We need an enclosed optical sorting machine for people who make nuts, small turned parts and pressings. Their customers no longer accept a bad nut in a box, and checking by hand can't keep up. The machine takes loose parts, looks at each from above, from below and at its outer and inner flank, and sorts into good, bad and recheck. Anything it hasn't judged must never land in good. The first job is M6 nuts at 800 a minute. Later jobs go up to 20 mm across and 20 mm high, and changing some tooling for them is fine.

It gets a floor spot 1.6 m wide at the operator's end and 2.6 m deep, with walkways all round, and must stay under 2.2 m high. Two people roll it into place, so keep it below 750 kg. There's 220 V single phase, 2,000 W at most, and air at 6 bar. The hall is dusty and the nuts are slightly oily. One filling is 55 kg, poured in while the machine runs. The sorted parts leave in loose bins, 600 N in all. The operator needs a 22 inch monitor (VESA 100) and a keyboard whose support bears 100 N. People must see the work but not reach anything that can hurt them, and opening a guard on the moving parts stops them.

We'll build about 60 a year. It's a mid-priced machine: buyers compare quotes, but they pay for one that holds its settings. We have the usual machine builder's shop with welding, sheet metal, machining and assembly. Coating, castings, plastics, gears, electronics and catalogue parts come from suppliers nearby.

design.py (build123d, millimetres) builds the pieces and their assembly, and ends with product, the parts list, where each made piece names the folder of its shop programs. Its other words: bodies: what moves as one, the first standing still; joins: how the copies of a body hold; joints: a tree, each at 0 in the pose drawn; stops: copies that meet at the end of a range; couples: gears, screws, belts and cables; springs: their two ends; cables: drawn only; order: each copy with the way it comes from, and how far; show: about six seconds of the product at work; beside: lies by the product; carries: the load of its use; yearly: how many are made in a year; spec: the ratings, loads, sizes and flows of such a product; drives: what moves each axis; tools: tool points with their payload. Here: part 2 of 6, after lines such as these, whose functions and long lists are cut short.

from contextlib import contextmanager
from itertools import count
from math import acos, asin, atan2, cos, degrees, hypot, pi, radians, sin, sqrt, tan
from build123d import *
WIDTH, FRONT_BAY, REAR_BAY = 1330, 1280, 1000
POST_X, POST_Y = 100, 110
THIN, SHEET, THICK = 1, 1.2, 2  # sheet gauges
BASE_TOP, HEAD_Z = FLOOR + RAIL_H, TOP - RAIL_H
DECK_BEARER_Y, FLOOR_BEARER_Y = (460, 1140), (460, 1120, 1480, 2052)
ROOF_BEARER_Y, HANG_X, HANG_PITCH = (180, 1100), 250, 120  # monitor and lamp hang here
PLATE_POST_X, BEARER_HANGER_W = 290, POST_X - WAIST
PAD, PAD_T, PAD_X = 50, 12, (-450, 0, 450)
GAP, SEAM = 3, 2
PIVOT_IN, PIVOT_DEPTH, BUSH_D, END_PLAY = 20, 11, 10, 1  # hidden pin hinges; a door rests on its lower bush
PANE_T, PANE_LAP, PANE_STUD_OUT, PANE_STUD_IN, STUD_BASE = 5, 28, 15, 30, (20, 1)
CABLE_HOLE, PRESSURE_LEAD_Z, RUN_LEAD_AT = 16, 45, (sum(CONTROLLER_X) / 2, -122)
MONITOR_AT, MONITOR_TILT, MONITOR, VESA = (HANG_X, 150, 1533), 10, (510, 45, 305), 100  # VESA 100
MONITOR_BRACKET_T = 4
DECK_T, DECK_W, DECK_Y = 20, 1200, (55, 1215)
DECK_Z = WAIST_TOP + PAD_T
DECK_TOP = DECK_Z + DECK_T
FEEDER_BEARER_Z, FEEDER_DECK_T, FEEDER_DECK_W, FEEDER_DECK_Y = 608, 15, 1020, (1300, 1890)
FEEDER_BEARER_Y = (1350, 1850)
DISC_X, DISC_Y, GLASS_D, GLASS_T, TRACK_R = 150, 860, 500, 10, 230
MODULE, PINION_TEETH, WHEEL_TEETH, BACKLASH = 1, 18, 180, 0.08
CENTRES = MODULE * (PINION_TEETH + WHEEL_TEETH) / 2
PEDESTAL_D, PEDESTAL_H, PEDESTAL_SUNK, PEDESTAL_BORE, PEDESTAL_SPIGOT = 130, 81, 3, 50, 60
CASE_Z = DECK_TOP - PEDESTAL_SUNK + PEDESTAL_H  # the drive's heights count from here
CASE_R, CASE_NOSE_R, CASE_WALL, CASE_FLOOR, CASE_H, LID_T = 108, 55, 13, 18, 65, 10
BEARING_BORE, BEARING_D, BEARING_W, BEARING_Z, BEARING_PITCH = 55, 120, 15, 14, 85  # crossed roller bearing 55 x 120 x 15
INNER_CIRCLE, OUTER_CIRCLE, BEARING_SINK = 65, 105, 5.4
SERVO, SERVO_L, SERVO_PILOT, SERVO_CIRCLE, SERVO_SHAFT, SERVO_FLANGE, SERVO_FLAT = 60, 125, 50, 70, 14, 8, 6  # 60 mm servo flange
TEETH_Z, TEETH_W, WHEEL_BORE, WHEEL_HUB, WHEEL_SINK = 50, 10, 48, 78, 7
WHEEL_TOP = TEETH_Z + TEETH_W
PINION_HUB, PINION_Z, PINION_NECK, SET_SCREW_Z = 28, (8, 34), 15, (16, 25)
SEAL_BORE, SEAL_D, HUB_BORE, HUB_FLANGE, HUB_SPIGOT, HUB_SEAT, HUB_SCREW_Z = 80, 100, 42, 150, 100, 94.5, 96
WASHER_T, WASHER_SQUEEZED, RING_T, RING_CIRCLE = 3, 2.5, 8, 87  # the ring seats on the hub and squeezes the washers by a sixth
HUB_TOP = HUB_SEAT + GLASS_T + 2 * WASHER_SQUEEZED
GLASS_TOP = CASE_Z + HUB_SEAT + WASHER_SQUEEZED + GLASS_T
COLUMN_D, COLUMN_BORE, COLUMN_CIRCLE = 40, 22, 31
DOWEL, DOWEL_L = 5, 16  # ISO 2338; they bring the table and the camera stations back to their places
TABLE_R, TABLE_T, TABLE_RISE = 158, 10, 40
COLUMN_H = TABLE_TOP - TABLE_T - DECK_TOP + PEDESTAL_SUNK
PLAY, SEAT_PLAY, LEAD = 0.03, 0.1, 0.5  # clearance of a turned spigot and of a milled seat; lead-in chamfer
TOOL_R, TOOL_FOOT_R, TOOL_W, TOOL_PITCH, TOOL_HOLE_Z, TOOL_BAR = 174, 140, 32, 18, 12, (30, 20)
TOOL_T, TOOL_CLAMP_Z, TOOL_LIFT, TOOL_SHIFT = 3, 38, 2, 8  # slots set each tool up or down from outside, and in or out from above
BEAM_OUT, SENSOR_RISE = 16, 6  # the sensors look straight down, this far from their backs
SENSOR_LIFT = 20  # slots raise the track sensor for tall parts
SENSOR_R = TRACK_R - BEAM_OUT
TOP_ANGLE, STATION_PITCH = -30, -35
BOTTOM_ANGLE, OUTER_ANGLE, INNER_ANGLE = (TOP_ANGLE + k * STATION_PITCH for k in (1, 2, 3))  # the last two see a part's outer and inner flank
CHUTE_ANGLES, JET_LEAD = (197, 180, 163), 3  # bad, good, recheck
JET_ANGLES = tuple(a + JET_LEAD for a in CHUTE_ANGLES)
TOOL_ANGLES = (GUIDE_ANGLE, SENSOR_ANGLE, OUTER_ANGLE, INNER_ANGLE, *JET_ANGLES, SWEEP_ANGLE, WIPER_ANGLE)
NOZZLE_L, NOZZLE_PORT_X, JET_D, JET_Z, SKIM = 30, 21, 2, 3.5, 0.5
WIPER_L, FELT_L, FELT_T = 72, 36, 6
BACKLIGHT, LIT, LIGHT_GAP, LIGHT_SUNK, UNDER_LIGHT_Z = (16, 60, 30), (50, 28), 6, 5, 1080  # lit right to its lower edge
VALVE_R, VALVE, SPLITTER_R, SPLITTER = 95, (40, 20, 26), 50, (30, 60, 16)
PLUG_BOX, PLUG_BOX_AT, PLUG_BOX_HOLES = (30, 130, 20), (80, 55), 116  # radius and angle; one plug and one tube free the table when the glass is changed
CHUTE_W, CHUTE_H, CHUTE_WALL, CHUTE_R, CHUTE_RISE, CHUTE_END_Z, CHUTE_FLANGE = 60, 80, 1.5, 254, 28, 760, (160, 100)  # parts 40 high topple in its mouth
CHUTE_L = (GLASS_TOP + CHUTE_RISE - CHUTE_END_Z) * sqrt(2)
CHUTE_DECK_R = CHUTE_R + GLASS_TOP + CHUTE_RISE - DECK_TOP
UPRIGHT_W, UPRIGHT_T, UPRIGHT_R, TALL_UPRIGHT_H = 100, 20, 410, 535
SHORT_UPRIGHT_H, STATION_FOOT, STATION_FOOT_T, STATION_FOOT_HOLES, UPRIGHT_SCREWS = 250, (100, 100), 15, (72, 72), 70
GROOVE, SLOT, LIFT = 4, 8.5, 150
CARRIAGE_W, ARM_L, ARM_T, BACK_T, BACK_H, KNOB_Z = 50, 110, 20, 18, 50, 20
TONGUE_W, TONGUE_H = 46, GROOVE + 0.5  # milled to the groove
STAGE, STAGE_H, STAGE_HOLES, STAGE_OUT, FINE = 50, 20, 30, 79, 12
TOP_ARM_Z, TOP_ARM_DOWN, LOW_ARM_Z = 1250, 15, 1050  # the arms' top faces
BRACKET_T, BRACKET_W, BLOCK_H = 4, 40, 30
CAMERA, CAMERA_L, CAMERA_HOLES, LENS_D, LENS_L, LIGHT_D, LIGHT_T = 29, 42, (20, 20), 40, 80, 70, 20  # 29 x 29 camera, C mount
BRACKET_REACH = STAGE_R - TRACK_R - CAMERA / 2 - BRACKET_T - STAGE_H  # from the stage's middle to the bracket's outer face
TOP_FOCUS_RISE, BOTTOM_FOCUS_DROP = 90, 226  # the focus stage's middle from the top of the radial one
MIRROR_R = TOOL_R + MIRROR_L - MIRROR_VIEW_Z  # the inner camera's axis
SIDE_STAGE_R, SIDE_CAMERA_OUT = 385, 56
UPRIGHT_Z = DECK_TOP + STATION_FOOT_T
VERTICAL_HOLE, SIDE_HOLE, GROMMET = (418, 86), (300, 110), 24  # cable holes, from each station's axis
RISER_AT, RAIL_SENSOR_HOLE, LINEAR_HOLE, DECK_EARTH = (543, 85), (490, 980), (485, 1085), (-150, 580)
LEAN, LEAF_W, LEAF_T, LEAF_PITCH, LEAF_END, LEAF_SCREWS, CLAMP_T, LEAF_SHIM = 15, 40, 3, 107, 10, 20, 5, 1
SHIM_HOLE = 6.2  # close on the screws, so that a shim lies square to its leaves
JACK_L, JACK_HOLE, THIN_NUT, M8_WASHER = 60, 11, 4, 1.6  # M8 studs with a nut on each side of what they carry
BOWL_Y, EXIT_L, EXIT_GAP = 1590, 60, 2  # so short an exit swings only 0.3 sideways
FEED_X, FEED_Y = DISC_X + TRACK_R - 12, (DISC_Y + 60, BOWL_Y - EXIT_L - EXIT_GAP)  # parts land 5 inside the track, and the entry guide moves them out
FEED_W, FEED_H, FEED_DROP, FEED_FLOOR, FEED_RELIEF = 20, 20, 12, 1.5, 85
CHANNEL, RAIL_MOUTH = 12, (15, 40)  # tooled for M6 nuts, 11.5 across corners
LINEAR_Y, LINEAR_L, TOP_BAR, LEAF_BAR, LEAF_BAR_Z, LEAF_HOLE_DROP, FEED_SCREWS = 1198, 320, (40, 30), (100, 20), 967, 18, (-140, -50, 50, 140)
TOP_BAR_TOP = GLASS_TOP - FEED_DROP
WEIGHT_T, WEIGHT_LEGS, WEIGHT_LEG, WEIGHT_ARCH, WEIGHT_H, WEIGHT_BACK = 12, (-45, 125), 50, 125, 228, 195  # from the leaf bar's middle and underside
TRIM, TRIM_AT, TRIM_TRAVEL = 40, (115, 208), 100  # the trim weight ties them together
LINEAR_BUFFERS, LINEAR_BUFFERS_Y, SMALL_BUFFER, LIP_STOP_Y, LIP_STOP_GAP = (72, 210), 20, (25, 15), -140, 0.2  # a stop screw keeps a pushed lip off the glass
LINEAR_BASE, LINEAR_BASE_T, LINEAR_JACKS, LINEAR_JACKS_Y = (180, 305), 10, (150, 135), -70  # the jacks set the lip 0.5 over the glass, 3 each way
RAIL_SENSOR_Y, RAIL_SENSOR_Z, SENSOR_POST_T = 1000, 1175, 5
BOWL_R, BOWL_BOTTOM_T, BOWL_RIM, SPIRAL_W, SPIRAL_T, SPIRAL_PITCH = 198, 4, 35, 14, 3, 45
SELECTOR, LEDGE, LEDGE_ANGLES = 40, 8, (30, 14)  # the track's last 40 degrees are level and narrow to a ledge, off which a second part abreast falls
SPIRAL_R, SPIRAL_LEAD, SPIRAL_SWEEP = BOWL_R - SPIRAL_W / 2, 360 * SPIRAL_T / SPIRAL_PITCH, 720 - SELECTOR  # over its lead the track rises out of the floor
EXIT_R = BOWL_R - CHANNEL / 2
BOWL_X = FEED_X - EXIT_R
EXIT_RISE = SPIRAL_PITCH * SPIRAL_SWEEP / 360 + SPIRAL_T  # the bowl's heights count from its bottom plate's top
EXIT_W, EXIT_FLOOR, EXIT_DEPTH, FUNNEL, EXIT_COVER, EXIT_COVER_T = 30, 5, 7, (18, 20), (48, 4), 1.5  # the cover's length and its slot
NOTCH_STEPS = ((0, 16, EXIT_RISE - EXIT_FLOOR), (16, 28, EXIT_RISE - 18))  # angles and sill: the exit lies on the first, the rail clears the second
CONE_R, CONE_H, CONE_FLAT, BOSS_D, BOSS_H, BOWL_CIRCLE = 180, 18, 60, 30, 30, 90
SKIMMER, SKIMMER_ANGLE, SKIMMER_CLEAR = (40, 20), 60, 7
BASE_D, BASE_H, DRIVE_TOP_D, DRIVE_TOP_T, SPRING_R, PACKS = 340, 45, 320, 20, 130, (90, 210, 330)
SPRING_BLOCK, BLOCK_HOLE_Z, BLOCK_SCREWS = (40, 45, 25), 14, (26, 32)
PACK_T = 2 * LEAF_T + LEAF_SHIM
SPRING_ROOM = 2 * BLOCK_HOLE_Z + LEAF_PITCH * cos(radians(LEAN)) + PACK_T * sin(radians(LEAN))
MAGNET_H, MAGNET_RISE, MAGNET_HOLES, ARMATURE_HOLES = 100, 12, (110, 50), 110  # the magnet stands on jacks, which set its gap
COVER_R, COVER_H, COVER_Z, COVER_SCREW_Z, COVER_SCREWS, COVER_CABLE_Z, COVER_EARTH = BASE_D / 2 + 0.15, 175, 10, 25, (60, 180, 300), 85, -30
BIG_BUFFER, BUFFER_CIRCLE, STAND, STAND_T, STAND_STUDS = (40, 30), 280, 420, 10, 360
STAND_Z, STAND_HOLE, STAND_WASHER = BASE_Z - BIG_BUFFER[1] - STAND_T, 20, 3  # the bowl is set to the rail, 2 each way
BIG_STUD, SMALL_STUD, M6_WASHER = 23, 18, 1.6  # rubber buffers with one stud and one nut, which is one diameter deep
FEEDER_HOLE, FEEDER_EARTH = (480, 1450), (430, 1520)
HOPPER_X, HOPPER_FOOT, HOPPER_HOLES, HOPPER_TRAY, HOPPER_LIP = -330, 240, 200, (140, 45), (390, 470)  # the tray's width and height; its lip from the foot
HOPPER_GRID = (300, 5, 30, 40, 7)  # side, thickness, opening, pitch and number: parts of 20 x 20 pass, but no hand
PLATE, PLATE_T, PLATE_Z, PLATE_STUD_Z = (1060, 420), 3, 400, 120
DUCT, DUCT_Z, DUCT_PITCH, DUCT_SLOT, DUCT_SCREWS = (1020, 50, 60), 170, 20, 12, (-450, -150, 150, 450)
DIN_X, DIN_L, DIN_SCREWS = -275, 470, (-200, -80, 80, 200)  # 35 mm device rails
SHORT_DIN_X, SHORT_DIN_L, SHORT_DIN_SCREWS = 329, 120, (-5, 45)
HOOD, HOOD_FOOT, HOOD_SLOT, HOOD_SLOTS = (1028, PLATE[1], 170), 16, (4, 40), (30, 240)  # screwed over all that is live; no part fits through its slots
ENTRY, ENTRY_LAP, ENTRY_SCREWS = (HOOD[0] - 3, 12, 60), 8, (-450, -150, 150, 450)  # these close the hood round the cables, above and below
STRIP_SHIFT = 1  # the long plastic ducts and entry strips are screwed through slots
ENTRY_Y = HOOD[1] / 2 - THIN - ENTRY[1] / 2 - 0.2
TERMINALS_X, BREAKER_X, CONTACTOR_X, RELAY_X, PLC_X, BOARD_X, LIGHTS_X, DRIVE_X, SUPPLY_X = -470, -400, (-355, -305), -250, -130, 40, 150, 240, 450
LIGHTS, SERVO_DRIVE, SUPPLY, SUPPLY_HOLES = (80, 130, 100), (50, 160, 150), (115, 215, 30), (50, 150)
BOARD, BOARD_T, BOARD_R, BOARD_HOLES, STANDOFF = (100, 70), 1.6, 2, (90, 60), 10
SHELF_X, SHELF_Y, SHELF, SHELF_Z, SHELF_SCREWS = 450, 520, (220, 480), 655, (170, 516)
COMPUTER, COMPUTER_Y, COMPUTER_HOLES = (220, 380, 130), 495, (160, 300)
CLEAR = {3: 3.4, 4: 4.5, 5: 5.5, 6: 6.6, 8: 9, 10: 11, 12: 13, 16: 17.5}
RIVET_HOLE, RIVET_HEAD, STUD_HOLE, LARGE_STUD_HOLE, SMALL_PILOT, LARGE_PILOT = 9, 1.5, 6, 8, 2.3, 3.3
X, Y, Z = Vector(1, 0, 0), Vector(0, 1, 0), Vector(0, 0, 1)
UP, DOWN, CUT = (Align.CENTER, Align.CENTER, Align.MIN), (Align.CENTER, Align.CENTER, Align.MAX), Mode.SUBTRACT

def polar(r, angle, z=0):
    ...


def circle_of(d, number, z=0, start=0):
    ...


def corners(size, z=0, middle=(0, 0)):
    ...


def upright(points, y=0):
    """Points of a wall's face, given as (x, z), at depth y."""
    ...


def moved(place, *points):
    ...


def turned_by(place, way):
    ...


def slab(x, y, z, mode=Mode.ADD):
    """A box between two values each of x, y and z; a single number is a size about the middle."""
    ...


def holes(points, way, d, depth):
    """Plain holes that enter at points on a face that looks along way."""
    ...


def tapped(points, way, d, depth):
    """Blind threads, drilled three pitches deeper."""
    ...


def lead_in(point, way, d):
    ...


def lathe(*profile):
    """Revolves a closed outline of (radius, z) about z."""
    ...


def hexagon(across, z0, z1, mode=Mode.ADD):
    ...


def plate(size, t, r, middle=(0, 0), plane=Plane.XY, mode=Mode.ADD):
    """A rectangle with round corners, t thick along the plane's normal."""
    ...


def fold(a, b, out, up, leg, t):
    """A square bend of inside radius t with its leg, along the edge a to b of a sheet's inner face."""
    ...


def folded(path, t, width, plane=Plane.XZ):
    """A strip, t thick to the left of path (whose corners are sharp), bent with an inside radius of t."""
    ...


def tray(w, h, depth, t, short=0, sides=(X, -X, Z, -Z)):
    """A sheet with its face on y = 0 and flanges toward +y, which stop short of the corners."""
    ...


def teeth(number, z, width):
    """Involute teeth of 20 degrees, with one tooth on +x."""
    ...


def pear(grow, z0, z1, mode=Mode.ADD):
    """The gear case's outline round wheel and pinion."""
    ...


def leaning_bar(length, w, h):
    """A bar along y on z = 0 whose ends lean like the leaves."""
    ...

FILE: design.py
def make_hopper_grid():
    side, t, mesh, pitch, number = HOPPER_GRID
    with BuildPart() as grid:
        plate((side, side), t, 5)
        with BuildSketch():
            with GridLocations(pitch, pitch, number, number):
                Rectangle(mesh, mesh)
        extrude(amount=t, mode=CUT)
    return grid.part


MONITOR_PLACE = Pos(*MONITOR_AT) * Rot(MONITOR_TILT, 0, 0)
VESA_HOLES = upright(corners((VESA, VESA)), MONITOR[1])


def make_monitor_bracket():
    tilt, top = Rot(MONITOR_TILT, 0, 0), HEAD_Z - MONITOR_AT[2]
    low, = moved(tilt, (0, MONITOR[1], -0.7 * VESA))
    knee = low.Y - (top - low.Z) * tan(radians(MONITOR_TILT))
    bearer = ROOF_BEARER_Y[0] - MONITOR_AT[1]
    with BuildPart() as bracket:
        folded([(bearer + 25, top), (knee, top), (low.Y, low.Z)], MONITOR_BRACKET_T, HANG_PITCH + 40, Plane.YZ)
        holes(moved(tilt, *VESA_HOLES), turned_by(tilt, -Y), CLEAR[4], MONITOR_BRACKET_T)
        holes([(s * HANG_PITCH / 2, bearer, top) for s in (-1, 1)], Z, LARGE_STUD_HOLE, MONITOR_BRACKET_T)
    return bracket.part


# ================================================================ decks
def station(angle, z=0):
    """A place on the disc's axis whose x points outward at that angle."""
    return Pos(DISC_X, DISC_Y, z) * Rot(0, 0, angle)


def upright_place(angle):
    """The bottom of the groove in a camera's upright, at z = 0; the arm reaches toward -x."""
    if angle == OUTER_ANGLE:
        return station(angle) * Pos(SIDE_STAGE_R, STAGE_OUT) * Rot(0, 0, 90)
    return station(angle) * Pos(UPRIGHT_R + GROOVE + (MIRROR_R - TRACK_R) * (angle == INNER_ANGLE), 0)


def cable_hole(angle):
    return moved(station(angle), SIDE_HOLE if angle == OUTER_ANGLE else VERTICAL_HOLE)[0]


STATION_ANGLES = (TOP_ANGLE, BOTTOM_ANGLE, OUTER_ANGLE, INNER_ANGLE)
UPRIGHT_MIDDLE = (UPRIGHT_T / 2 - GROOVE, 0)
DRIVE, COLUMN = station(90, CASE_Z), station(0, CASE_Z - PEDESTAL_H)
DECK_PADS = [Vector(x, y) for y in DECK_BEARER_Y for x in PAD_X]
FEEDER_PADS = [Vector(x, y) for y in FEEDER_BEARER_Y for x in PAD_X]
GROMMETS = [*[cable_hole(a) for a in STATION_ANGLES], *[Vector(p) for p in (RISER_AT, RAIL_SENSOR_HOLE, LINEAR_HOLE)]]
CHUTE_SCREWS = [Vector(20, s * 41) for s in (-1, 1)]
POST_FEET = [Vector(32, s * 12) for s in (-1, 1)]
SENSOR_POST = Pos(FEED_X + BEAM_OUT, RAIL_SENSOR_Y, DECK_TOP)
LIGHT_POSTS = [station(TOP_ANGLE, DECK_TOP) * Pos(TRACK_R + BACKLIGHT[1] / 2, 0), station(INNER_ANGLE, DECK_TOP) * Pos(GLASS_D / 2 + LIGHT_GAP + BACKLIGHT[0], 0)]
COLUMN_DOWELS, FOOT_DOWELS = circle_of(COLUMN_CIRCLE, 2), [Vector(UPRIGHT_MIDDLE[0] + s * STATION_FOOT_HOLES[0] / 2, 0) for s in (-1, 1)]
LINEAR = Pos(FEED_X, LINEAR_Y, LEAF_BAR_Z)
LINEAR_STUDS, LINEAR_FEET = corners(LINEAR_JACKS, middle=(0, LINEAR_JACKS_Y)), corners(LINEAR_BUFFERS, middle=(0, LINEAR_BUFFERS_Y))
PEDESTAL_BOLTS = circle_of(OUTER_CIRCLE, 4, start=22.5)


def lifted(points, z):
    return [Vector(p.X, p.Y, z) for p in points]


def make_deck():
    top = lambda points: lifted(points, DECK_T)
    with BuildPart() as deck:
        plate((DECK_W, DECK_Y[1] - DECK_Y[0]), DECK_T, 10, (0, sum(DECK_Y) / 2))
        for p in corners((WIDTH, FRONT_BAY), middle=(0, FRONT_BAY / 2)):
            plate((2 * (POST_X + 5), 2 * (POST_Y + 5)), DECK_T, 8, p, mode=CUT)
        holes([(DISC_X, DISC_Y, DECK_T)], Z, PEDESTAL_D + SEAT_PLAY, PEDESTAL_SUNK)
        lead_in((DISC_X, DISC_Y, DECK_T), Z, PEDESTAL_D + SEAT_PLAY)
        holes([(DISC_X, DISC_Y, DECK_T)], Z, COLUMN_BORE, DECK_T)
        plate((84, SERVO + 12), DECK_T, 8, (CENTRES + 11, 0), Plane(station(90)), CUT)  # the servo hangs through
        plate((130, LIGHT_D + 20), DECK_T, 20, (TRACK_R + 8, 0), Plane(station(BOTTOM_ANGLE)), CUT)  # the bottom camera looks up
        for angle in CHUTE_ANGLES:
            plate((CHUTE_H * sqrt(2) + DECK_T + 10, CHUTE_W + 6), DECK_T, 8, (CHUTE_DECK_R + DECK_T / 2, 0), Plane(station(angle)), CUT)
            holes(top(moved(station(angle) * Pos(CHUTE_DECK_R, 0), *CHUTE_SCREWS)), Z, 6, DECK_T)
        for angle in STATION_ANGLES:
            holes(top(moved(upright_place(angle), *corners(STATION_FOOT_HOLES, middle=UPRIGHT_MIDDLE))), Z, 8, DECK_T)
            holes(top(moved(upright_place(angle), *FOOT_DOWELS)), Z, DOWEL, DECK_T)
        holes(top(DECK_PADS), Z, CLEAR[10], DECK_T)
        holes(top(GROMMETS), Z, GROMMET, DECK_T)
        holes(top(moved(DRIVE, *PEDESTAL_BOLTS)), Z, CLEAR[8], DECK_T)
        holes(top(moved(DRIVE, *circle_of(COLUMN_CIRCLE, 4, start=45))), Z, CLEAR[4], DECK_T)
        holes(top(moved(COLUMN, *COLUMN_DOWELS)), Z, DOWEL, DECK_T)
        holes(top(moved(LINEAR, *LINEAR_STUDS)), Z, 8, DECK_T)
        holes(top(corners(SHELF_SCREWS, middle=(SHELF_X, SHELF_Y)) + [p for post in (SENSOR_POST, *LIGHT_POSTS) for p in moved(post, *POST_FEET)]), Z, 6, DECK_T)
        tapped([DECK_EARTH], -Z, 4, 10)
    return deck.part


def make_feeder_deck():
    with BuildPart() as deck:
        plate((FEEDER_DECK_W, FEEDER_DECK_Y[1] - FEEDER_DECK_Y[0]), FEEDER_DECK_T, 10, (0, sum(FEEDER_DECK_Y) / 2))
        holes(FEEDER_PADS, -Z, CLEAR[10], FEEDER_DECK_T)
        holes(corners((STAND_STUDS,) * 2, 0, (BOWL_X, BOWL_Y)), -Z, 16, FEEDER_DECK_T)
        holes(corners((HOPPER_HOLES,) * 2, 0, (HOPPER_X, BOWL_Y)), -Z, 10, FEEDER_DECK_T)
        holes([FEEDER_HOLE], -Z, GROMMET, FEEDER_DECK_T)
        holes([FEEDER_EARTH], -Z, 4, FEEDER_DECK_T)
    return deck.part


# ================================================================ disc drive: z from the gear case's underside, the servo at +x
def bore_of(r, z0, z1):
    """The inner side of a turned outline, from the top down, with its lead-ins."""
    return [(r + LEAD, z1), (r, z1 - LEAD), (r, z0 + LEAD), (r + LEAD, z0)]


def spigot(r, z, way):
    """The end of a spigot that points along way."""
    return [(r - LEAD, z), (r, z - way * LEAD)][::-way]


PEDESTAL_OUTLINE = [*spigot(PEDESTAL_D / 2, -PEDESTAL_H, -1), (PEDESTAL_D / 2, 0), ((PEDESTAL_SPIGOT - PLAY) / 2, 0), *spigot((PEDESTAL_SPIGOT - PLAY) / 2, 5, 1), *bore_of(PEDESTAL_BORE / 2, -PEDESTAL_H, 5)]
COLUMN_OUTLINE = [*spigot(COLUMN_D / 2, 0, -1), *spigot(COLUMN_D / 2, COLUMN_H, 1), *bore_of(COLUMN_BORE / 2, 0, COLUMN_H)]
BEARING_TOP = BEARING_Z + BEARING_W
WHEEL_OUTLINE = [*spigot((BEARING_BORE - PLAY) / 2, BEARING_TOP - 4, -1), ((BEARING_BORE - PLAY) / 2, BEARING_TOP), (WHEEL_HUB / 2, BEARING_TOP), (WHEEL_HUB / 2, TEETH_Z),
                 (MODULE * (WHEEL_TEETH / 2 + 1), TEETH_Z), (MODULE * (WHEEL_TEETH / 2 + 1), WHEEL_TOP), *bore_of(WHEEL_BORE / 2, BEARING_TOP - 4, WHEEL_TOP)]
HUB_OUTLINE = [*spigot((WHEEL_BORE - PLAY) / 2, WHEEL_TOP - 4, -1), ((WHEEL_BORE - PLAY) / 2, WHEEL_TOP), (SEAL_BORE / 2 - 1, WHEEL_TOP), (SEAL_BORE / 2, WHEEL_TOP + 3), (SEAL_BORE / 2, HUB_SEAT - 12),
               *spigot(HUB_FLANGE / 2, HUB_SEAT - 12, -1), *spigot(HUB_FLANGE / 2, HUB_SEAT, 1), (HUB_SPIGOT / 2, HUB_SEAT), *spigot(HUB_SPIGOT / 2, HUB_TOP, 1), *bore_of(HUB_BORE / 2, WHEEL_TOP - 4, HUB_TOP)]
PINION_BORE, PINION_DRILL, PINION_TOP = 23, (13.5, 24), WHEEL_TOP + 1  # reamed depth; drill and its depth
PINION_OUTLINE = [*spigot(PINION_HUB / 2, PINION_Z[0], -1), (PINION_HUB / 2, PINION_Z[1]), (MODULE * (PINION_TEETH / 2 + 1), PINION_Z[1]), (MODULE * (PINION_TEETH / 2 + 1), PINION_TOP), (0, PINION_TOP),
                  (0, PINION_Z[0] + PINION_DRILL[1] + PINION_DRILL[0] / 2 * tan(radians(20))), *[(PINION_DRILL[0] / 2, PINION_Z[0] + z) for z in (PINION_DRILL[1], PINION_BORE)],
                  (SERVO_SHAFT / 2, PINION_Z[0] + PINION_BORE), (SERVO_SHAFT / 2, PINION_Z[0] + LEAD), (SERVO_SHAFT / 2 + LEAD, PINION_Z[0])]
RING_RELIEF = (BEARING_PITCH + 7, 2)  # clears the bearing's inner ring
LID_SCREWS = [*[polar(CASE_R - CASE_WALL / 2, a, CASE_H) for a in (65, 122, 180, -122, -65)], Vector(CENTRES + CASE_NOSE_R - CASE_WALL / 2, 0, CASE_H)]
SERVO_BOLTS = [p + X * CENTRES for p in circle_of(SERVO_CIRCLE, 4, start=45)]
HUB_SCREWS = circle_of(INNER_CIRCLE, 4, start=22.5)


def make_pedestal():
    with BuildPart() as pedestal:
        lathe(*PEDESTAL_OUTLINE)
        holes(PEDESTAL_BOLTS, Z, CLEAR[8], PEDESTAL_H)
    return pedestal.part


def make_column():
    with BuildPart() as column:
        lathe(*COLUMN_OUTLINE)
        tapped(circle_of(COLUMN_CIRCLE, 4, 0, 45), -Z, 4, 12)
        tapped(circle_of(COLUMN_CIRCLE, 4, COLUMN_H, 45), Z, 4, 12)
        holes(COLUMN_DOWELS, -Z, DOWEL, DOWEL_L / 2 + 2)
        holes(lifted(COLUMN_DOWELS, COLUMN_H), Z, DOWEL, DOWEL_L / 2 + 2)
    return column.part


def make_gear_case():
    with BuildPart() as case:
        pear(0, 0, CASE_H)
        pear(-CASE_WALL, CASE_FLOOR, CASE_H, CUT)
        holes([(0, 0, CASE_FLOOR)], Z, BEARING_D + SEAT_PLAY, CASE_FLOOR - BEARING_Z)
        holes([(0, 0, BEARING_Z)], Z, *RING_RELIEF)
        holes([(0, 0, BEARING_Z)], Z, PEDESTAL_SPIGOT, BEARING_Z)
        holes([(CENTRES, 0, CASE_FLOOR)], Z, SERVO_PILOT, CASE_FLOOR)
        lead_in((0, 0, CASE_FLOOR), Z, BEARING_D + SEAT_PLAY)
        lead_in((0, 0, 0), -Z, PEDESTAL_SPIGOT)
        lead_in((CENTRES, 0, 0), -Z, SERVO_PILOT)
        holes(circle_of(OUTER_CIRCLE, 8, BEARING_Z) + lifted(SERVO_BOLTS, CASE_FLOOR), Z, 5, CASE_FLOOR)
        holes(lifted(PEDESTAL_BOLTS, BEARING_Z), Z, 8, BEARING_Z)
        tapped(LID_SCREWS, Z, 5, 12)
    return case.part


def make_gear_lid():
    with BuildPart() as lid:
        pear(0, 0, LID_T)
        holes([(0, 0, LID_T)], Z, SEAL_D, LID_T)
        lead_in((0, 0, LID_T), Z, SEAL_D)
        holes(lifted(LID_SCREWS, LID_T), Z, CLEAR[5], LID_T)
    return lid.part


def make_gear_wheel():
    with BuildPart() as wheel:
        lathe(*[(min(r, WHEEL_HUB / 2), z) for r, z in WHEEL_OUTLINE if r <= WHEEL_HUB / 2 or z == WHEEL_TOP])
        teeth(WHEEL_TEETH, TEETH_Z, TEETH_W)
        holes([(0, 0, WHEEL_TOP)], Z, WHEEL_BORE, TEETH_W)
        lead_in((0, 0, WHEEL_TOP), Z, WHEEL_BORE)
        holes(circle_of(INNER_CIRCLE, 8, WHEEL_TOP), Z, CLEAR[5], WHEEL_TOP - BEARING_TOP)
        holes(circle_of(INNER_CIRCLE, 8, WHEEL_TOP), Z, 9.5, WHEEL_SINK)
        tapped(lifted(HUB_SCREWS, WHEEL_TOP), Z, 5, 12)
    return wheel.part


def make_pinion():
    with BuildPart() as pinion:
        lathe(*PINION_OUTLINE[:3], (PINION_NECK / 2, PINION_Z[1]), (PINION_NECK / 2, TEETH_Z), (0, TEETH_Z), *PINION_OUTLINE[6:])  # the hob runs out in the neck
        teeth(PINION_TEETH, TEETH_Z, PINION_TOP - TEETH_Z)
        holes([(PINION_HUB / 2, 0, z) for z in SET_SCREW_Z], X, 5, PINION_HUB / 2)
    return pinion.part


def make_disc_hub():
    with BuildPart() as hub:
        lathe(*HUB_OUTLINE)
        holes(lifted(HUB_SCREWS, HUB_TOP), Z, CLEAR[5], HUB_TOP - WHEEL_TOP)
        holes(lifted(HUB_SCREWS, HUB_TOP), Z, 9.5, HUB_TOP - HUB_SCREW_Z)
        tapped(circle_of(RING_CIRCLE, 6, HUB_TOP), Z, 5, 11)
    return hub.part


def make_clamp_ring():
    with BuildPart() as ring:
        Cylinder(HUB_FLANGE / 2, RING_T, align=UP)
        holes([(0, 0, RING_T)], Z, HUB_BORE + 4, RING_T)
        holes(circle_of(RING_CIRCLE, 6, RING_T), Z, CLEAR[5], RING_T)
    return ring.part


def make_glass_washer():
    with BuildPart() as washer:
        with BuildSketch():
            Circle(HUB_FLANGE / 2 - 2)
            Circle(HUB_SPIGOT / 2 + 0.5, mode=CUT)
        extrude(amount=WASHER_T)
    return washer.part


# ================================================================ centre table and its tools: x outward, z from the glass
TOOL_FEET = [Vector(TOOL_FOOT_R, s * TOOL_PITCH / 2) for s in (-1, 1)]
TOOL_HOLES = [Vector(0, s * TOOL_PITCH / 2, TOOL_HOLE_Z) for s in (-1, 1)]
TOOL_CLAMPS = [Vector(0, p.Y, TOOL_CLAMP_Z) for p in TOOL_HOLES]
PLUG_BOX_SCREWS = [Vector(0, s * PLUG_BOX_HOLES / 2) for s in (-1, 1)]
VALVE_HOLES = [Vector(s * 4, s * 6) for s in (-1, 1)]
SPLITTER_HOLES = [Vector(-8, s * 24) for s in (-1, 1)]


def make_centre_table():
    around = lambda angles, r, points: [p for a in angles for p in moved(Rot(0, 0, a) * Pos(r, 0, TABLE_T), *points)]
    with BuildPart() as table:
        Cylinder(TABLE_R, TABLE_T, align=UP)
        holes([(0, 0, TABLE_T)], Z, COLUMN_BORE, TABLE_T)
        holes(circle_of(COLUMN_CIRCLE, 4, TABLE_T, 45), Z, CLEAR[4], TABLE_T)
        holes(lifted(COLUMN_DOWELS, TABLE_T), Z, DOWEL, TABLE_T)
        holes(around(TOOL_ANGLES, 0, TOOL_FEET) + around(PLUG_BOX_AT[1:], PLUG_BOX_AT[0], PLUG_BOX_SCREWS), Z, 4, TABLE_T)
        holes(around(JET_ANGLES, VALVE_R, VALVE_HOLES) + around(JET_ANGLES[1:2], SPLITTER_R, SPLITTER_HOLES), Z, 3, TABLE_T)
    return table.part


def make_tool_bracket():
    top = TABLE_RISE + TABLE_T + TOOL_T
    with BuildPart() as bracket:
        folded([(-TOOL_T, TOOL_CLAMP_Z - 8), (-TOOL_T, top), (TOOL_FOOT_R - TOOL_SHIFT - 8 - TOOL_R, top)], TOOL_T, TOOL_W)
        holes([p - X * TOOL_T for p in TOOL_CLAMPS], X, 4, TOOL_T)
        with BuildSketch(Plane.XY.offset(top)):
            with Locations(*[p - X * TOOL_R for p in TOOL_FEET]):
                SlotCenterToCenter(2 * TOOL_SHIFT, CLEAR[4])
        extrude(amount=-TOOL_T, mode=CUT)
    return bracket.part


def make_tool_hanger():
    low, high = TOOL_HOLE_Z - 8, TOOL_CLAMP_Z + TOOL_LIFT + 7
    with BuildPart() as hanger:
        plate((TOOL_W, high - low), -TOOL_T, 2, (0, (low + high) / 2), Plane.YZ)
        holes(TOOL_HOLES, X, CLEAR[4], TOOL_T)
        with BuildSketch(Plane.YZ):
            with Locations(*[(p.Y, p.Z) for p in TOOL_CLAMPS]):
                SlotCenterToCenter(2 * TOOL_LIFT, CLEAR[4], rotation=90)
        extrude(amount=-TOOL_T, mode=CUT)
    return hanger.part


def make_sensor_bracket():  # on the table's top; parts 40 high pass under it
    with BuildPart() as bracket:
        folded([(TOOL_FOOT_R - 10 - SENSOR_R, 0), (0, 0), (0, SENSOR_RISE + SENSOR_LIFT + 2 * TOOL_HOLE_Z)], TOOL_T, TOOL_W)
        with BuildSketch(Plane.YZ):
            with Locations(*[(p.Y, p.Z + SENSOR_RISE + SENSOR_LIFT / 2) for p in TOOL_HOLES]):
                SlotCenterToCenter(SENSOR_LIFT, CLEAR[4], rotation=90)
        extrude(amount=-TOOL_T, mode=CUT)
        holes([p + Vector(-SENSOR_R, 0, TOOL_T) for p in TOOL_FEET], Z, CLEAR[4], TOOL_T)
    return bracket.part


def make_nozzle():
    top = SKIM + TOOL_BAR[1]
    with BuildPart() as nozzle:
        slab((0, NOZZLE_L), TOOL_BAR[0], (SKIM, top))
        tapped(TOOL_HOLES, -X, 4, 10)
        holes([(NOZZLE_PORT_X, 0, top)], Z, 5, 6)
        holes([(NOZZLE_PORT_X, 0, top)], Z, 4.2, top - JET_Z + 1)
        holes([(NOZZLE_L, 0, JET_Z)], X, JET_D, NOZZLE_L - NOZZLE_PORT_X)
    return nozzle.part


def blade(*outline):
    with BuildPart() as guide:
        with BuildSketch():
            Polygon(*outline, align=None)
            fillet(vertices().filter_by(lambda v: v.X > 0), 4)
        extrude(amount=TOOL_BAR[1], dir=Z)
        tapped([p - Z * SKIM for p in TOOL_HOLES], -X, 4, 10)
    return guide.part


def make_entry_guide():  # its face leads the parts out from radius 217 to 225, which puts their middles on the track
    return blade((0, -18), (30, -30), (45, -30), (51, 0), (36, 54), (22, 54), (0, 18))


def make_sweep():  # ploughs what no jet took into the last chute
    return blade((0, -16), (24, -16), (66, 34), (72, 54), (34, 69), (36, 48), (0, 16))


def make_wiper_arm():
    with BuildPart() as arm:
        slab((0, WIPER_L), TOOL_BAR[0], (FELT_T, FELT_T + TOOL_BAR[1]))
        tapped(TOOL_HOLES, -X, 4, 10)
    return arm.part


def make_wiper_felt():
    with BuildPart() as felt:
        plate((FELT_L, TOOL_BAR[0]), FELT_T, 2)
    return felt.part


def make_chute():
    with BuildPart() as chute:
        with BuildSketch(Plane.YZ.offset(-CHUTE_H)):
            RectangleRounded(CHUTE_W, CHUTE_H, 2 * CHUTE_WALL)
            RectangleRounded(CHUTE_W - 2 * CHUTE_WALL, CHUTE_H - 2 * CHUTE_WALL, CHUTE_WALL, mode=CUT)
        extrude(amount=CHUTE_L + 2 * CHUTE_H)
        split(bisect_by=Plane((0, 0, 0), z_dir=(1, 0, 1)))
        split(bisect_by=Plane((CHUTE_L, 0, 0), z_dir=(-1, 0, 1)))
    return chute.part


def make_chute_flange():
    with BuildPart() as flange:
        plate(CHUTE_FLANGE, THICK, 25, (8, 0))
        plate((CHUTE_H * sqrt(2) + THICK + 0.2, CHUTE_W + 0.2), THICK, 1, (-THICK / 2, 0), mode=CUT)
        holes(lifted(CHUTE_SCREWS, THICK), Z, CLEAR[6], THICK)
    return flange.part


# ================================================================ camera stations
UPRIGHT_FEET = [Vector(UPRIGHT_MIDDLE[0], s * UPRIGHT_SCREWS / 2) for s in (-1, 1)]
STAGE_SCREWS = corners((STAGE_HOLES, STAGE_HOLES))
CAMERA_SCREWS = corners(CAMERA_HOLES)


def make_station_foot():
    with BuildPart() as foot:
        plate(STATION_FOOT, STATION_FOOT_T, 6, UPRIGHT_MIDDLE)
        holes(corners(STATION_FOOT_HOLES, STATION_FOOT_T, UPRIGHT_MIDDLE) + lifted(UPRIGHT_FEET, STATION_FOOT_T), Z, CLEAR[8], STATION_FOOT_T)
        holes(UPRIGHT_FEET, -Z, 15, 9)
        holes(FOOT_DOWELS, -Z, DOWEL, STATION_FOOT_T)
    return foot.part


def camera_upright(height, lowest_arm):
    with BuildPart() as post:
        slab((-GROOVE, UPRIGHT_T - GROOVE), UPRIGHT_W, (0, height))
        slab((-GROOVE, 0), TONGUE_W + SEAT_PLAY, (0, height), CUT)
        with BuildSketch(Plane.YZ):
            with Locations((0, lowest_arm + KNOB_Z + LIFT / 2 - UPRIGHT_Z)):
                SlotOverall(LIFT + 8, SLOT, rotation=90)
        extrude(amount=UPRIGHT_T, mode=CUT)
        tapped(UPRIGHT_FEET, -Z, 8, 17)
    return post.part


def make_tall_upright():
    return camera_upright(TALL_UPRIGHT_H, TOP_ARM_Z - TOP_ARM_DOWN)


def make_short_upright():
    return camera_upright(SHORT_UPRIGHT_H, LOW_ARM_Z - LIFT / 2)


def make_carriage():
    with BuildPart() as carriage:
        with BuildSketch(Plane.XZ):
            Polygon((0, -ARM_T), (0, BACK_H), (-BACK_T, BACK_H), (-BACK_T, 0), (-ARM_L, 0), (-ARM_L, -ARM_T), align=None)
        extrude(amount=CARRIAGE_W / 2, both=True)
        for side in (-1, 1):
            slab((-TONGUE_H, 0), (side * TONGUE_W / 2, side * CARRIAGE_W / 2), (-ARM_T, BACK_H), CUT)
        holes([(0, 0, KNOB_Z)], X, 8, BACK_T)
        holes([p - X * STAGE_OUT for p in STAGE_SCREWS], Z, CLEAR[4], ARM_T)
    return carriage.part


def camera_bracket(rise):
    """Its foot lies on the radial stage; its leg holds the focus stage."""
    foot = (STAGE / 2, 0 if rise > 0 else BRACKET_T)
    path = [(-BRACKET_REACH, rise + (STAGE if rise > 0 else -STAGE) / 2), (-BRACKET_REACH, foot[1]), foot]
    with BuildPart() as bracket:
        folded(path if rise > 0 else path[::-1], BRACKET_T, BRACKET_W + 6)
        holes(lifted(STAGE_SCREWS, BRACKET_T), Z, CLEAR[4], BRACKET_T)
        holes([(-BRACKET_REACH, p.Y, rise + p.X) for p in STAGE_SCREWS], -X, CLEAR[4], BRACKET_T)
    return bracket.part


def make_top_bracket():
    return camera_bracket(TOP_FOCUS_RISE)


def make_bottom_bracket():
    return camera_bracket(-BOTTOM_FOCUS_DROP)


def make_side_bracket():  # holds each camera to one side of its last stage
    back, front = -STAGE / 2, SIDE_CAMERA_OUT + BRACKET_W / 2
    with BuildPart() as bracket:
        plate((front - back, BRACKET_W + 6), BRACKET_T, 4, ((front + back) / 2, 0))
        holes(lifted(STAGE_SCREWS, BRACKET_T), Z, CLEAR[4], BRACKET_T)
        holes(corners(CAMERA_HOLES, BRACKET_T, (SIDE_CAMERA_OUT, 0)), Z, CLEAR[3], BRACKET_T)
    return bracket.part


def make_camera_block():
    with BuildPart() as block:
        slab(BRACKET_W, BLOCK_H, (0, BLOCK_H))
        holes(lifted(CAMERA_SCREWS, BLOCK_H), Z, CLEAR[3], BLOCK_H)
    return block.part


def deck_post(*levels):
    """An angle on the deck with a pair of holes at each level; its foot points to +x."""
    with BuildPart() as post:
        folded([(0, max(levels) - DECK_TOP + 15), (0, 0), (45, 0)], SENSOR_POST_T, 44)
        holes([(0, p.Y, z - DECK_TOP) for p in TOOL_HOLES for z in levels], -X, CLEAR[4], SENSOR_POST_T)
        holes(lifted(POST_FEET, SENSOR_POST_T), Z, CLEAR[6], SENSOR_POST_T)
    return post.part


def make_light_post():  # for the light under the glass and the one outside it
    return deck_post(UNDER_LIGHT_Z, GLASS_TOP - LIGHT_SUNK + TOOL_HOLE_Z)

# ================================================================ feeders (a leaf's z is its normal; it throws toward -y and up)
THROW = Vector(0, -cos(radians(LEAN)), sin(radians(LEAN)))
LEAF_UP = Vector(0, sin(radians(LEAN)), cos(radians(LEAN)))
TOP_BAR_Z = TOP_BAR_TOP - TOP_BAR[1]
LOW_HOLE_Z = TOP_BAR_TOP - LEAF_HOLE_DROP - LEAF_PITCH * LEAF_UP.Z - LEAF_BAR_Z
TOP_BAR_Y = (TOP_BAR_Z - LEAF_BAR_Z) * tan(radians(LEAN))  # how far the top bar lies behind the leaf bar
COIL_HOLES, KEEPER_HOLES = [Vector(s * 26, 0) for s in (-1, 1)], [Vector(s * 12, 0) for s in (-1, 1)]
COIL_Y, KEEPER_Y, LINEAR_EARTH = 10, 56, Vector(20, 80, LEAF_BAR[1])  # from the leaf bar's middle
WEIGHT_SCREWS = [Vector(0, y + s * 14, LEAF_BAR[1] / 2) for y in WEIGHT_LEGS for s in (-1, 1)]


def leaf_seat(side, z):
    return Vector(0, side * LINEAR_L / 2 + z * tan(radians(LEAN)), z)


def leaf_holes(middle):
    return [Vector(middle) + X * (s * LEAF_SCREWS / 2) for s in (-1, 1)]


def make_leaf(width=LEAF_W):
    with BuildPart() as leaf:
        plate((width, LEAF_PITCH + 2 * LEAF_END), LEAF_T, 2, (0, LEAF_PITCH / 2))
        holes(corners((LEAF_SCREWS, LEAF_PITCH), LEAF_T, (0, LEAF_PITCH / 2)), Z, CLEAR[6], LEAF_T)
    return leaf.part


def leaf_pad(t, hole):
    with BuildPart() as pad:
        plate((LEAF_W, 2 * LEAF_END), t, 2)
        holes(leaf_holes((0, 0, t)), Z, hole, t)
    return pad.part


def make_leaf_clamp():
    return leaf_pad(CLAMP_T, CLEAR[6])


def make_leaf_shim():  # parts the two leaves of a pack, so that they don't fret
    return leaf_pad(LEAF_SHIM, SHIM_HOLE)


def make_linear_base():
    with BuildPart() as base:
        plate(LINEAR_BASE, LINEAR_BASE_T, 10, (0, LINEAR_STUDS[0].Y - 18 + LINEAR_BASE[1] / 2))
        holes(LINEAR_STUDS, -Z, JACK_HOLE, LINEAR_BASE_T)
        holes(LINEAR_FEET, -Z, CLEAR[6], LINEAR_BASE_T)
        holes([Y * LIP_STOP_Y], -Z, 6, LINEAR_BASE_T)
    return base.part


def make_leaf_bar():
    with BuildPart() as bar:
        leaning_bar(LINEAR_L, *LEAF_BAR)
        for side in (-1, 1):
            tapped(leaf_holes(leaf_seat(side, LOW_HOLE_Z)), THROW * -side, 6, 15)
            tapped([p + X * (side * LEAF_BAR[0] / 2) for p in WEIGHT_SCREWS], X * side, 6, 15)
        holes(LINEAR_FEET, -Z, 6, LEAF_BAR[1])
        tapped([p + Vector(0, COIL_Y, LEAF_BAR[1]) for p in COIL_HOLES], Z, 5, 11)
        tapped([LINEAR_EARTH], Z, 4, 11)
    return bar.part


def make_counterweight():  # its arch leaves the magnet and the rail's screws in reach
    (a, b), (c, d) = ((y - WEIGHT_LEG / 2, y + WEIGHT_LEG / 2) for y in WEIGHT_LEGS)
    with BuildPart() as weight:
        with BuildSketch(Plane.YZ):
            Polygon((a, 0), (b, 0), (b, WEIGHT_ARCH), (c, WEIGHT_ARCH), (c, 0), (d, 0), (d, WEIGHT_ARCH - WEIGHT_BACK + d), (WEIGHT_BACK, WEIGHT_ARCH), (WEIGHT_BACK, WEIGHT_H), (b, WEIGHT_H), (a, WEIGHT_H - WEIGHT_LEG), align=None)
            fillet(vertices().filter_by(lambda v: v.Y > 0), 12)
            with Locations(TRIM_AT):
                SlotCenterToCenter(TRIM_TRAVEL, WEIGHT_T, mode=CUT)
        extrude(amount=WEIGHT_T)
        holes(WEIGHT_SCREWS, -X, CLEAR[6], WEIGHT_T)
    return weight.part


def make_trim_weight():
    with BuildPart() as weight:
        slab(LEAF_BAR[0], TRIM, TRIM)
        for side in (-1, 1):
            tapped([X * (side * LEAF_BAR[0] / 2)], X * side, 10, 21)
    return weight.part


def make_top_bar():
    with BuildPart() as bar:
        leaning_bar(LINEAR_L, *TOP_BAR)
        for side in (-1, 1):
            tapped(leaf_holes(leaf_seat(side, TOP_BAR[1] - LEAF_HOLE_DROP)), THROW * -side, 6, 15)
        holes([(0, y, TOP_BAR[1]) for y in FEED_SCREWS], Z, CLEAR[5], TOP_BAR[1])
        tapped([p + Y * (KEEPER_Y - TOP_BAR_Y) for p in KEEPER_HOLES], -Z, 4, 13)
    return bar.part


def make_feed_rail():  # y as in the machine, z from its underside
    floor = FEED_DROP + FEED_FLOOR
    with BuildPart() as rail:
        slab(FEED_W, FEED_Y, (0, FEED_H))
        with BuildSketch(Plane.XY.offset(floor)):
            flank = [(CHANNEL / 2, FEED_Y[0]), (CHANNEL / 2, FEED_Y[1] - RAIL_MOUTH[1]), (RAIL_MOUTH[0] / 2, FEED_Y[1])]  # the mouth takes up the bowl's swing
            Polygon(*flank, *[(-x, y) for x, y in flank[::-1]], align=None)
        extrude(amount=FEED_H, dir=Z, mode=CUT)
        slab(FEED_W, (FEED_Y[0], FEED_Y[0] + FEED_RELIEF), (0, FEED_DROP + SKIM), CUT)  # its lip reaches over the glass
        tapped([(0, LINEAR_Y + TOP_BAR_Y + y, 0) for y in FEED_SCREWS], -Z, 5, 7)
    return rail.part


def make_sensor_post():
    return deck_post(RAIL_SENSOR_Z)


BASE_OUTLINE = [(0, 0), (BASE_D / 2 - 1, 0), (BASE_D / 2, 1), (BASE_D / 2, BASE_H - 1), (BASE_D / 2 - 1, BASE_H), (0, BASE_H)]
BOSS_OUTLINE = [*spigot(CONE_FLAT - 2, 0, -1), *spigot(CONE_FLAT - 2, CONE_H - SHEET, 1), (BOSS_D / 2, CONE_H - SHEET), *spigot(BOSS_D / 2, BOSS_H, 1), *bore_of(CLEAR[12] / 2, 0, BOSS_H)]
BOWL_SCREWS = circle_of(BOWL_CIRCLE, 4, start=45)  # they hold 500 N m by friction; the swing takes 140
CONE_MANDREL = [(0, 0), (CONE_FLAT, 0), (CONE_R, CONE_H - SHEET)]
LOW_LEAF = Vector(0, 0, SPRING_ROOM / 2) - LEAF_UP * (LEAF_PITCH / 2) - THROW * (PACK_T / 2)  # a pack's lower hole, on its block
LOW_BLOCK = Pos(SPRING_R, LOW_LEAF.Y - BLOCK_HOLE_Z * tan(radians(LEAN)), 0)
HIGH_BLOCK = Pos(0, 0, SPRING_ROOM) * Rot(180, 0, 0) * LOW_BLOCK
BLOCK_HOLES = [Vector(s * BLOCK_SCREWS[0] / 2, BLOCK_SCREWS[1], SPRING_BLOCK[2]) for s in (-1, 1)]
BUFFER_SPOTS = circle_of(BUFFER_CIRCLE, 3, start=30)
COVER_HOLES = [*[(a, COVER_SCREW_Z, CLEAR[6]) for a in COVER_SCREWS], (-90, COVER_CABLE_Z, CABLE_HOLE), (COVER_EARTH, COVER_SCREW_Z, CLEAR[4])]
EXIT_SCREWS = corners((21, 24), EXIT_DEPTH, (0, -40))
ARMATURE_SCREWS = [Vector(s * ARMATURE_HOLES / 2, 0) for s in (-1, 1)]


def block_holes(place, z):
    return lifted([p for a in PACKS for p in moved(Rot(0, 0, a) * place, *BLOCK_HOLES)], z)


def make_stand_plate():
    with BuildPart() as stand:
        plate((STAND, STAND), STAND_T, 20)
        holes(corners((STAND_STUDS,) * 2, STAND_T), Z, STAND_HOLE, STAND_T)
        holes(lifted(BUFFER_SPOTS, STAND_T), Z, CLEAR[8], STAND_T)
        holes([(0, 0, STAND_T)], Z, BUFFER_CIRCLE - 80, STAND_T)
    return stand.part


def make_bowl_base():
    with BuildPart() as base:
        lathe(*BASE_OUTLINE)
        tapped(block_holes(LOW_BLOCK, BASE_H), Z, 6, 13)
        tapped(corners(MAGNET_HOLES, BASE_H), Z, 8, 22)
        tapped(BUFFER_SPOTS, -Z, 8, BIG_STUD + 2)
        for angle in COVER_SCREWS:
            tapped([polar(BASE_D / 2, angle, COVER_SCREW_Z)], polar(1, angle), 6, 13)
        tapped([polar(BASE_D / 2, COVER_EARTH, COVER_SCREW_Z)], polar(1, COVER_EARTH), 4, 10)
    return base.part


def make_spring_block():
    w, length, h = SPRING_BLOCK
    with BuildPart() as block:
        with BuildSketch(Plane.YZ):
            Polygon((0, 0), (length, 0), (length, h), (h * tan(radians(LEAN)), h), align=None)
        extrude(amount=w / 2, both=True)
        tapped(leaf_holes((0, BLOCK_HOLE_Z * tan(radians(LEAN)), BLOCK_HOLE_Z)), THROW, 6, 16)
        holes(BLOCK_HOLES, Z, CLEAR[6], h)
    return block.part


def make_bowl_carrier():
    with BuildPart() as top:
        Cylinder(DRIVE_TOP_D / 2, DRIVE_TOP_T, align=UP)
        holes(block_holes(HIGH_BLOCK, DRIVE_TOP_T), Z, 6, DRIVE_TOP_T)
        holes(lifted(ARMATURE_SCREWS + BOWL_SCREWS, DRIVE_TOP_T), Z, 8, DRIVE_TOP_T)
        holes([(0, 0, DRIVE_TOP_T)], Z, 12, DRIVE_TOP_T)
    return top.part


def make_drive_cover():  # its seam lies on +x
    with BuildPart() as cover:
        lathe((COVER_R, 0), (COVER_R + THIN, 0), (COVER_R + THIN, COVER_H), (COVER_R, COVER_H))
        for angle, z, d in COVER_HOLES:
            holes([polar(COVER_R + 5, angle, z - COVER_Z)], polar(1, angle), d, 10)
    return cover.part


def make_bowl_bottom():
    with BuildPart() as bottom:
        Cylinder(BOWL_R - 0.05, BOWL_BOTTOM_T, align=DOWN)
        with BuildSketch():  # the track's first stretch is let in here, so that it starts flush
            Polygon((0, 0), polar(2 * BOWL_R, -0.1), polar(2 * BOWL_R, SPIRAL_LEAD + 0.05), align=None)
            Circle(BOWL_R - SPIRAL_W - 0.05, mode=CUT)
        extrude(amount=BOWL_BOTTOM_T, dir=-Z, mode=CUT)
        holes([(0, 0, 0)], Z, CLEAR[12], BOWL_BOTTOM_T)
        holes(BOWL_SCREWS, Z, CLEAR[8], BOWL_BOTTOM_T)
    return bottom.part


def make_bowl_wall():  # its seam lies on +x, where the notch for the exit starts
    top = EXIT_RISE + BOWL_RIM
    with BuildPart() as wall:
        lathe((BOWL_R, -BOWL_BOTTOM_T), (BOWL_R + THICK, -BOWL_BOTTOM_T), (BOWL_R + THICK, top), (BOWL_R, top))
        for first, last, sill in NOTCH_STEPS:
            with BuildSketch(Plane.XY.offset(sill)):
                Polygon((0, 0), polar(2 * BOWL_R, -last), polar(2 * BOWL_R, -first), align=None)
            extrude(amount=top, dir=Z, mode=CUT)
    return wall.part


def make_bowl_cone():  # upside down, as it is spun
    slope = atan2(CONE_H - SHEET, CONE_R - CONE_FLAT)
    with BuildPart() as cone:
        lathe((BOSS_D / 2 + 0.1, 0), *CONE_MANDREL[1:], (CONE_R + SHEET * sin(slope), CONE_H - SHEET - SHEET * cos(slope)), (CONE_FLAT + SHEET * tan(slope / 2), -SHEET), (BOSS_D / 2 + 0.1, -SHEET))
        holes(BOWL_SCREWS, Z, CLEAR[8], SHEET)
    return cone.part


def make_bowl_boss():
    with BuildPart() as boss:
        lathe(*BOSS_OUTLINE)
        holes(BOWL_SCREWS, -Z, CLEAR[8], CONE_H)
    return boss.part


def make_bowl_spiral():
    with BuildPart() as spiral:
        with BuildLine() as path:
            Helix(SPIRAL_PITCH, EXIT_RISE, SPIRAL_R, center=(0, 0, SPIRAL_T / 2), lefthand=True)
        with BuildSketch(Plane(path.line @ 0, x_dir=X, z_dir=path.line % 0)):
            Rectangle(SPIRAL_W, SPIRAL_T)
        sweep(is_frenet=True)
    return spiral.part


def make_bowl_selector():
    outer, first = BOWL_R - 0.02, SELECTOR - 0.05
    with BuildPart() as selector:
        with BuildSketch():
            with BuildLine():
                CenterArc((0, 0), outer, 0, first)
                Polyline(polar(outer, first), polar(BOWL_R - SPIRAL_W, first), polar(BOWL_R - LEDGE, LEDGE_ANGLES[0]))
                CenterArc((0, 0), BOWL_R - LEDGE, LEDGE_ANGLES[1], LEDGE_ANGLES[0] - LEDGE_ANGLES[1])
                Polyline(polar(BOWL_R - LEDGE, LEDGE_ANGLES[1]), (EXIT_R - FUNNEL[0] / 2, 0), (outer, 0))
            make_face()
        extrude(amount=SPIRAL_T, dir=-Z)
    return selector.part


def make_bowl_exit():  # from the selector's end toward -y; a funnel leads the file of parts to its middle
    with BuildPart() as track:
        slab(EXIT_W, (-EXIT_L, 0), (-EXIT_FLOOR, EXIT_DEPTH))
        with BuildSketch():
            mouth = [(FUNNEL[0] / 2, 0), (CHANNEL / 2, -FUNNEL[1]), (CHANNEL / 2, -EXIT_L)]
            Polygon(*mouth, *[(-x, y) for x, y in mouth[::-1]], align=None)
        extrude(amount=EXIT_DEPTH, dir=Z, mode=CUT)
        tapped(EXIT_SCREWS, Z, 3, 6)
    return track.part


def make_exit_cover():  # no part can hop out or ride on another; a jam is poked free through the slot
    length, slot = EXIT_COVER
    with BuildPart() as cover:
        plate((EXIT_W, length), EXIT_COVER_T, 2, (0, length / 2 - EXIT_L))
        with BuildSketch():
            with Locations((0, length / 2 - EXIT_L)):
                SlotOverall(length - 10, slot, rotation=90)
        extrude(amount=EXIT_COVER_T, mode=CUT)
        holes(lifted(EXIT_SCREWS, EXIT_COVER_T), Z, CLEAR[3], EXIT_COVER_T)
    return cover.part


def make_bowl_skimmer():  # pushes stacked parts back into the bowl
    with BuildPart() as skimmer:
        plate(SKIMMER, THICK, 1, (SKIMMER[0] / 2, SKIMMER[1] / 2))
    return skimmer.part


# ================================================================ electrics (on the plate, y is up and z toward the doors)
def ears(size):
    return [Vector(0, s * (size[1] / 2 + 8)) for s in (-1, 1)]


PLATE_STUDS = corners((2 * PLATE_POST_X, 2 * PLATE_STUD_Z))
HOOD_SCREWS, ENTRY_THREADS = corners((HOOD[0] + HOOD_FOOT + 2, HOOD[1] - 100)), [Vector(x, 0) for x in ENTRY_SCREWS]
PLATE_THREADS = [*[Vector(x, s * DUCT_Z) for x in DUCT_SCREWS for s in (-1, 1)], *[Vector(DIN_X + x, 0) for x in DIN_SCREWS],
                 *[Vector(SHORT_DIN_X + x, 0) for x in SHORT_DIN_SCREWS], *HOOD_SCREWS,
                 *[p + X * LIGHTS_X for p in ears(LIGHTS)], *[p + X * DRIVE_X for p in ears(SERVO_DRIVE)]]
EARTH_STUD = Vector(TERMINALS_X + 10, -110)


def make_electrical_plate():
    with BuildPart() as sheet:
        plate(PLATE, -PLATE_T, 6)
        holes(PLATE_STUDS, Z, LARGE_STUD_HOLE, PLATE_T)
        holes(PLATE_THREADS + [EARTH_STUD], Z, 4, PLATE_T)
        holes(corners(BOARD_HOLES, middle=(BOARD_X, 0)), Z, 3, PLATE_T)
        holes(corners(SUPPLY_HOLES, middle=(SUPPLY_X, 0)), Z, CLEAR[4], PLATE_T)
        with BuildSketch():
            with Locations(*[p + Y * (s * ENTRY_Y) for p in ENTRY_THREADS for s in (-1, 1)]):
                SlotCenterToCenter(2 * STRIP_SHIFT, CLEAR[4])
        extrude(amount=-PLATE_T, mode=CUT)
    return sheet.part


def make_switchgear_cover():  # its face is y = 0 and its feet lie on the plate
    w, h, depth = HOOD
    with BuildPart() as hood:
        tray(w, h, depth - ENTRY[2] + ENTRY_LAP, THIN)
        for side in (-1, 1):
            reach = h / 2 - 3 * THIN
            slab((side * (w / 2 - THIN), side * w / 2), (depth - ENTRY[2], depth - 2 * THIN), 2 * reach)
            fold(*[(side * w / 2, depth - 2 * THIN, s * reach) for s in (-1, 1)], Y, X * side, HOOD_FOOT - THIN, THIN)
        holes(upright(HOOD_SCREWS, depth), Y, CLEAR[4], THIN)
        with BuildSketch(Plane.XZ):
            with GridLocations(HOOD_SLOTS[0], HOOD_SLOTS[1], 28, 2):
                SlotOverall(HOOD_SLOT[1], HOOD_SLOT[0], rotation=90)
        extrude(amount=-THIN, mode=CUT)
    return hood.part


def make_jet_board():
    with BuildPart() as board:
        plate(BOARD, BOARD_T, BOARD_R)
        holes(corners(BOARD_HOLES, BOARD_T), Z, 3.2, BOARD_T)
    return board.part


def make_computer_shelf():
    half, top = SHELF[1] / 2, DECK_Z - SHELF_Z - THICK
    with BuildPart() as shelf:
        folded([(-half - 32, top), (-half, top), (-half, 0), (half, 0), (half, top), (half + 32, top)], THICK, SHELF[0], Plane.YZ)
        holes(corners(SHELF_SCREWS, top + THICK), Z, CLEAR[6], THICK)
        holes(corners(COMPUTER_HOLES, THICK, (0, COMPUTER_Y - SHELF_Y)), Z, CLEAR[4], THICK)
    return shelf.part


# ================================================================ bought fasteners
NUT = {4: (7, 3.2), 6: (10, 5.2), 8: (13, 6.8), 16: (24, 14.8)}  # ISO 4032: across flats, height
HEAD = {3: (5.5, 2.5), 4: (7, 3), 5: (8.5, 4), 6: (10, 5), 8: (13, 6), 10: (16, 8), 12: (18, 10)}  # ISO 4762: head, key
STAND_ROD_L = 160


def make_cap_screw(d, length):
    with BuildPart() as screw:
        lathe((0, -length), (0.4 * d, -length), (d / 2, 0.1 * d - length), (d / 2, 0), (HEAD[d][0] / 2, 0), (HEAD[d][0] / 2, d), (0, d))
        hexagon(HEAD[d][1], 0.45 * d, d, CUT)
    return screw.part


def make_panel_screw():
    with BuildPart() as screw:
        lathe((0, -12), (2.4, -12), (3, -11.4), (3, 0), (5.25, 0), (5.25, 0.5), (4.2, 2.2), (2.5, 3.3), (0, 3.3))
        hexagon(4, 1.2, 3.3, CUT)
    return screw.part


def tapping_screw(d, length, head, high):
    with BuildPart() as screw:
        lathe((0, -length), (0.1 * d, -length), (d / 2, 0.8 * d - length), (d / 2, 0), (head / 2, 0), (head / 2, 0.55 * high), (head / 3, high), (0, high))
    return screw.part


def make_catch_screw():
    return tapping_screw(2.9, 9.5, 5.5, 2.4)


def make_sheet_screw():
    return tapping_screw(4.2, 13, 8, 3.5)


def make_set_screw():
    with BuildPart() as screw:
        lathe((0, -8), (1.9, -8), (2.5, -7.4), (2.5, 0), (0, 0))
        hexagon(2.5, -2.3, 0, CUT)
    return screw.part


def make_nut(d, height=None):
    with BuildPart() as nut:
        hexagon(NUT[d][0], 0, height or NUT[d][1])
        holes([(0, 0, 0)], -Z, d, NUT[d][1])
    return nut.part


def make_flange_nut(d, flange, height):
    with BuildPart() as nut:
        Cylinder(flange / 2, 1, align=UP)
        hexagon(NUT[d][0], 1, height)
        holes([(0, 0, 0)], -Z, d, height)
    return nut.part


def make_weld_nut():
    with BuildPart() as nut:
        hexagon(24, 0, 13)
        holes([(0, 0, 0)], -Z, 16, 13)
    return nut.part


def make_weld_stud(d, length, base=STUD_BASE[0]):
    with BuildPart() as stud:
        Cylinder(base / 2, STUD_BASE[1], align=UP)
        Cylinder(d / 2, length, align=UP)
    return stud.part


def make_rivet_nut():  # as set
    with BuildPart() as nut:
        lathe((3, -10.5), (RIVET_HOLE / 2, -10.5), (RIVET_HOLE / 2, 0), (6.5, 0), (6.5, RIVET_HEAD), (3.1, RIVET_HEAD), (3.1, -2), (3, -2))
    return nut.part


def make_hinge_screw():
    with BuildPart() as screw:
        lathe((0, -11), (3, -11), (3, 0), (3.99, 0), (3.99, 10), (6.5, 10), (6.5, 15.5), (0, 15.5))
        hexagon(4, 12.2, 15.5, CUT)
    return screw.part


def make_hinge_bush():  # its flange is trapped between the door and the rivet nut
    seat, r = GAP - RIVET_HEAD, BUSH_D / 2 + 0.04
    with BuildPart() as bush:
        lathe((4.05, END_PLAY / 2), (7.5, END_PLAY / 2), (7.5, seat), (r, seat), (r, 7.5), (4.05, 7.5))
    return bush.part


def make_washer(bore, d, t):
    with BuildPart() as washer:
        lathe((bore / 2, 0), (d / 2, 0), (d / 2, t), (bore / 2, t))
    return washer.part


EARTH_WASHER, LUG_SHEET, LUG_END = 0.5, 0.8, Vector(0, 17, 2.5)
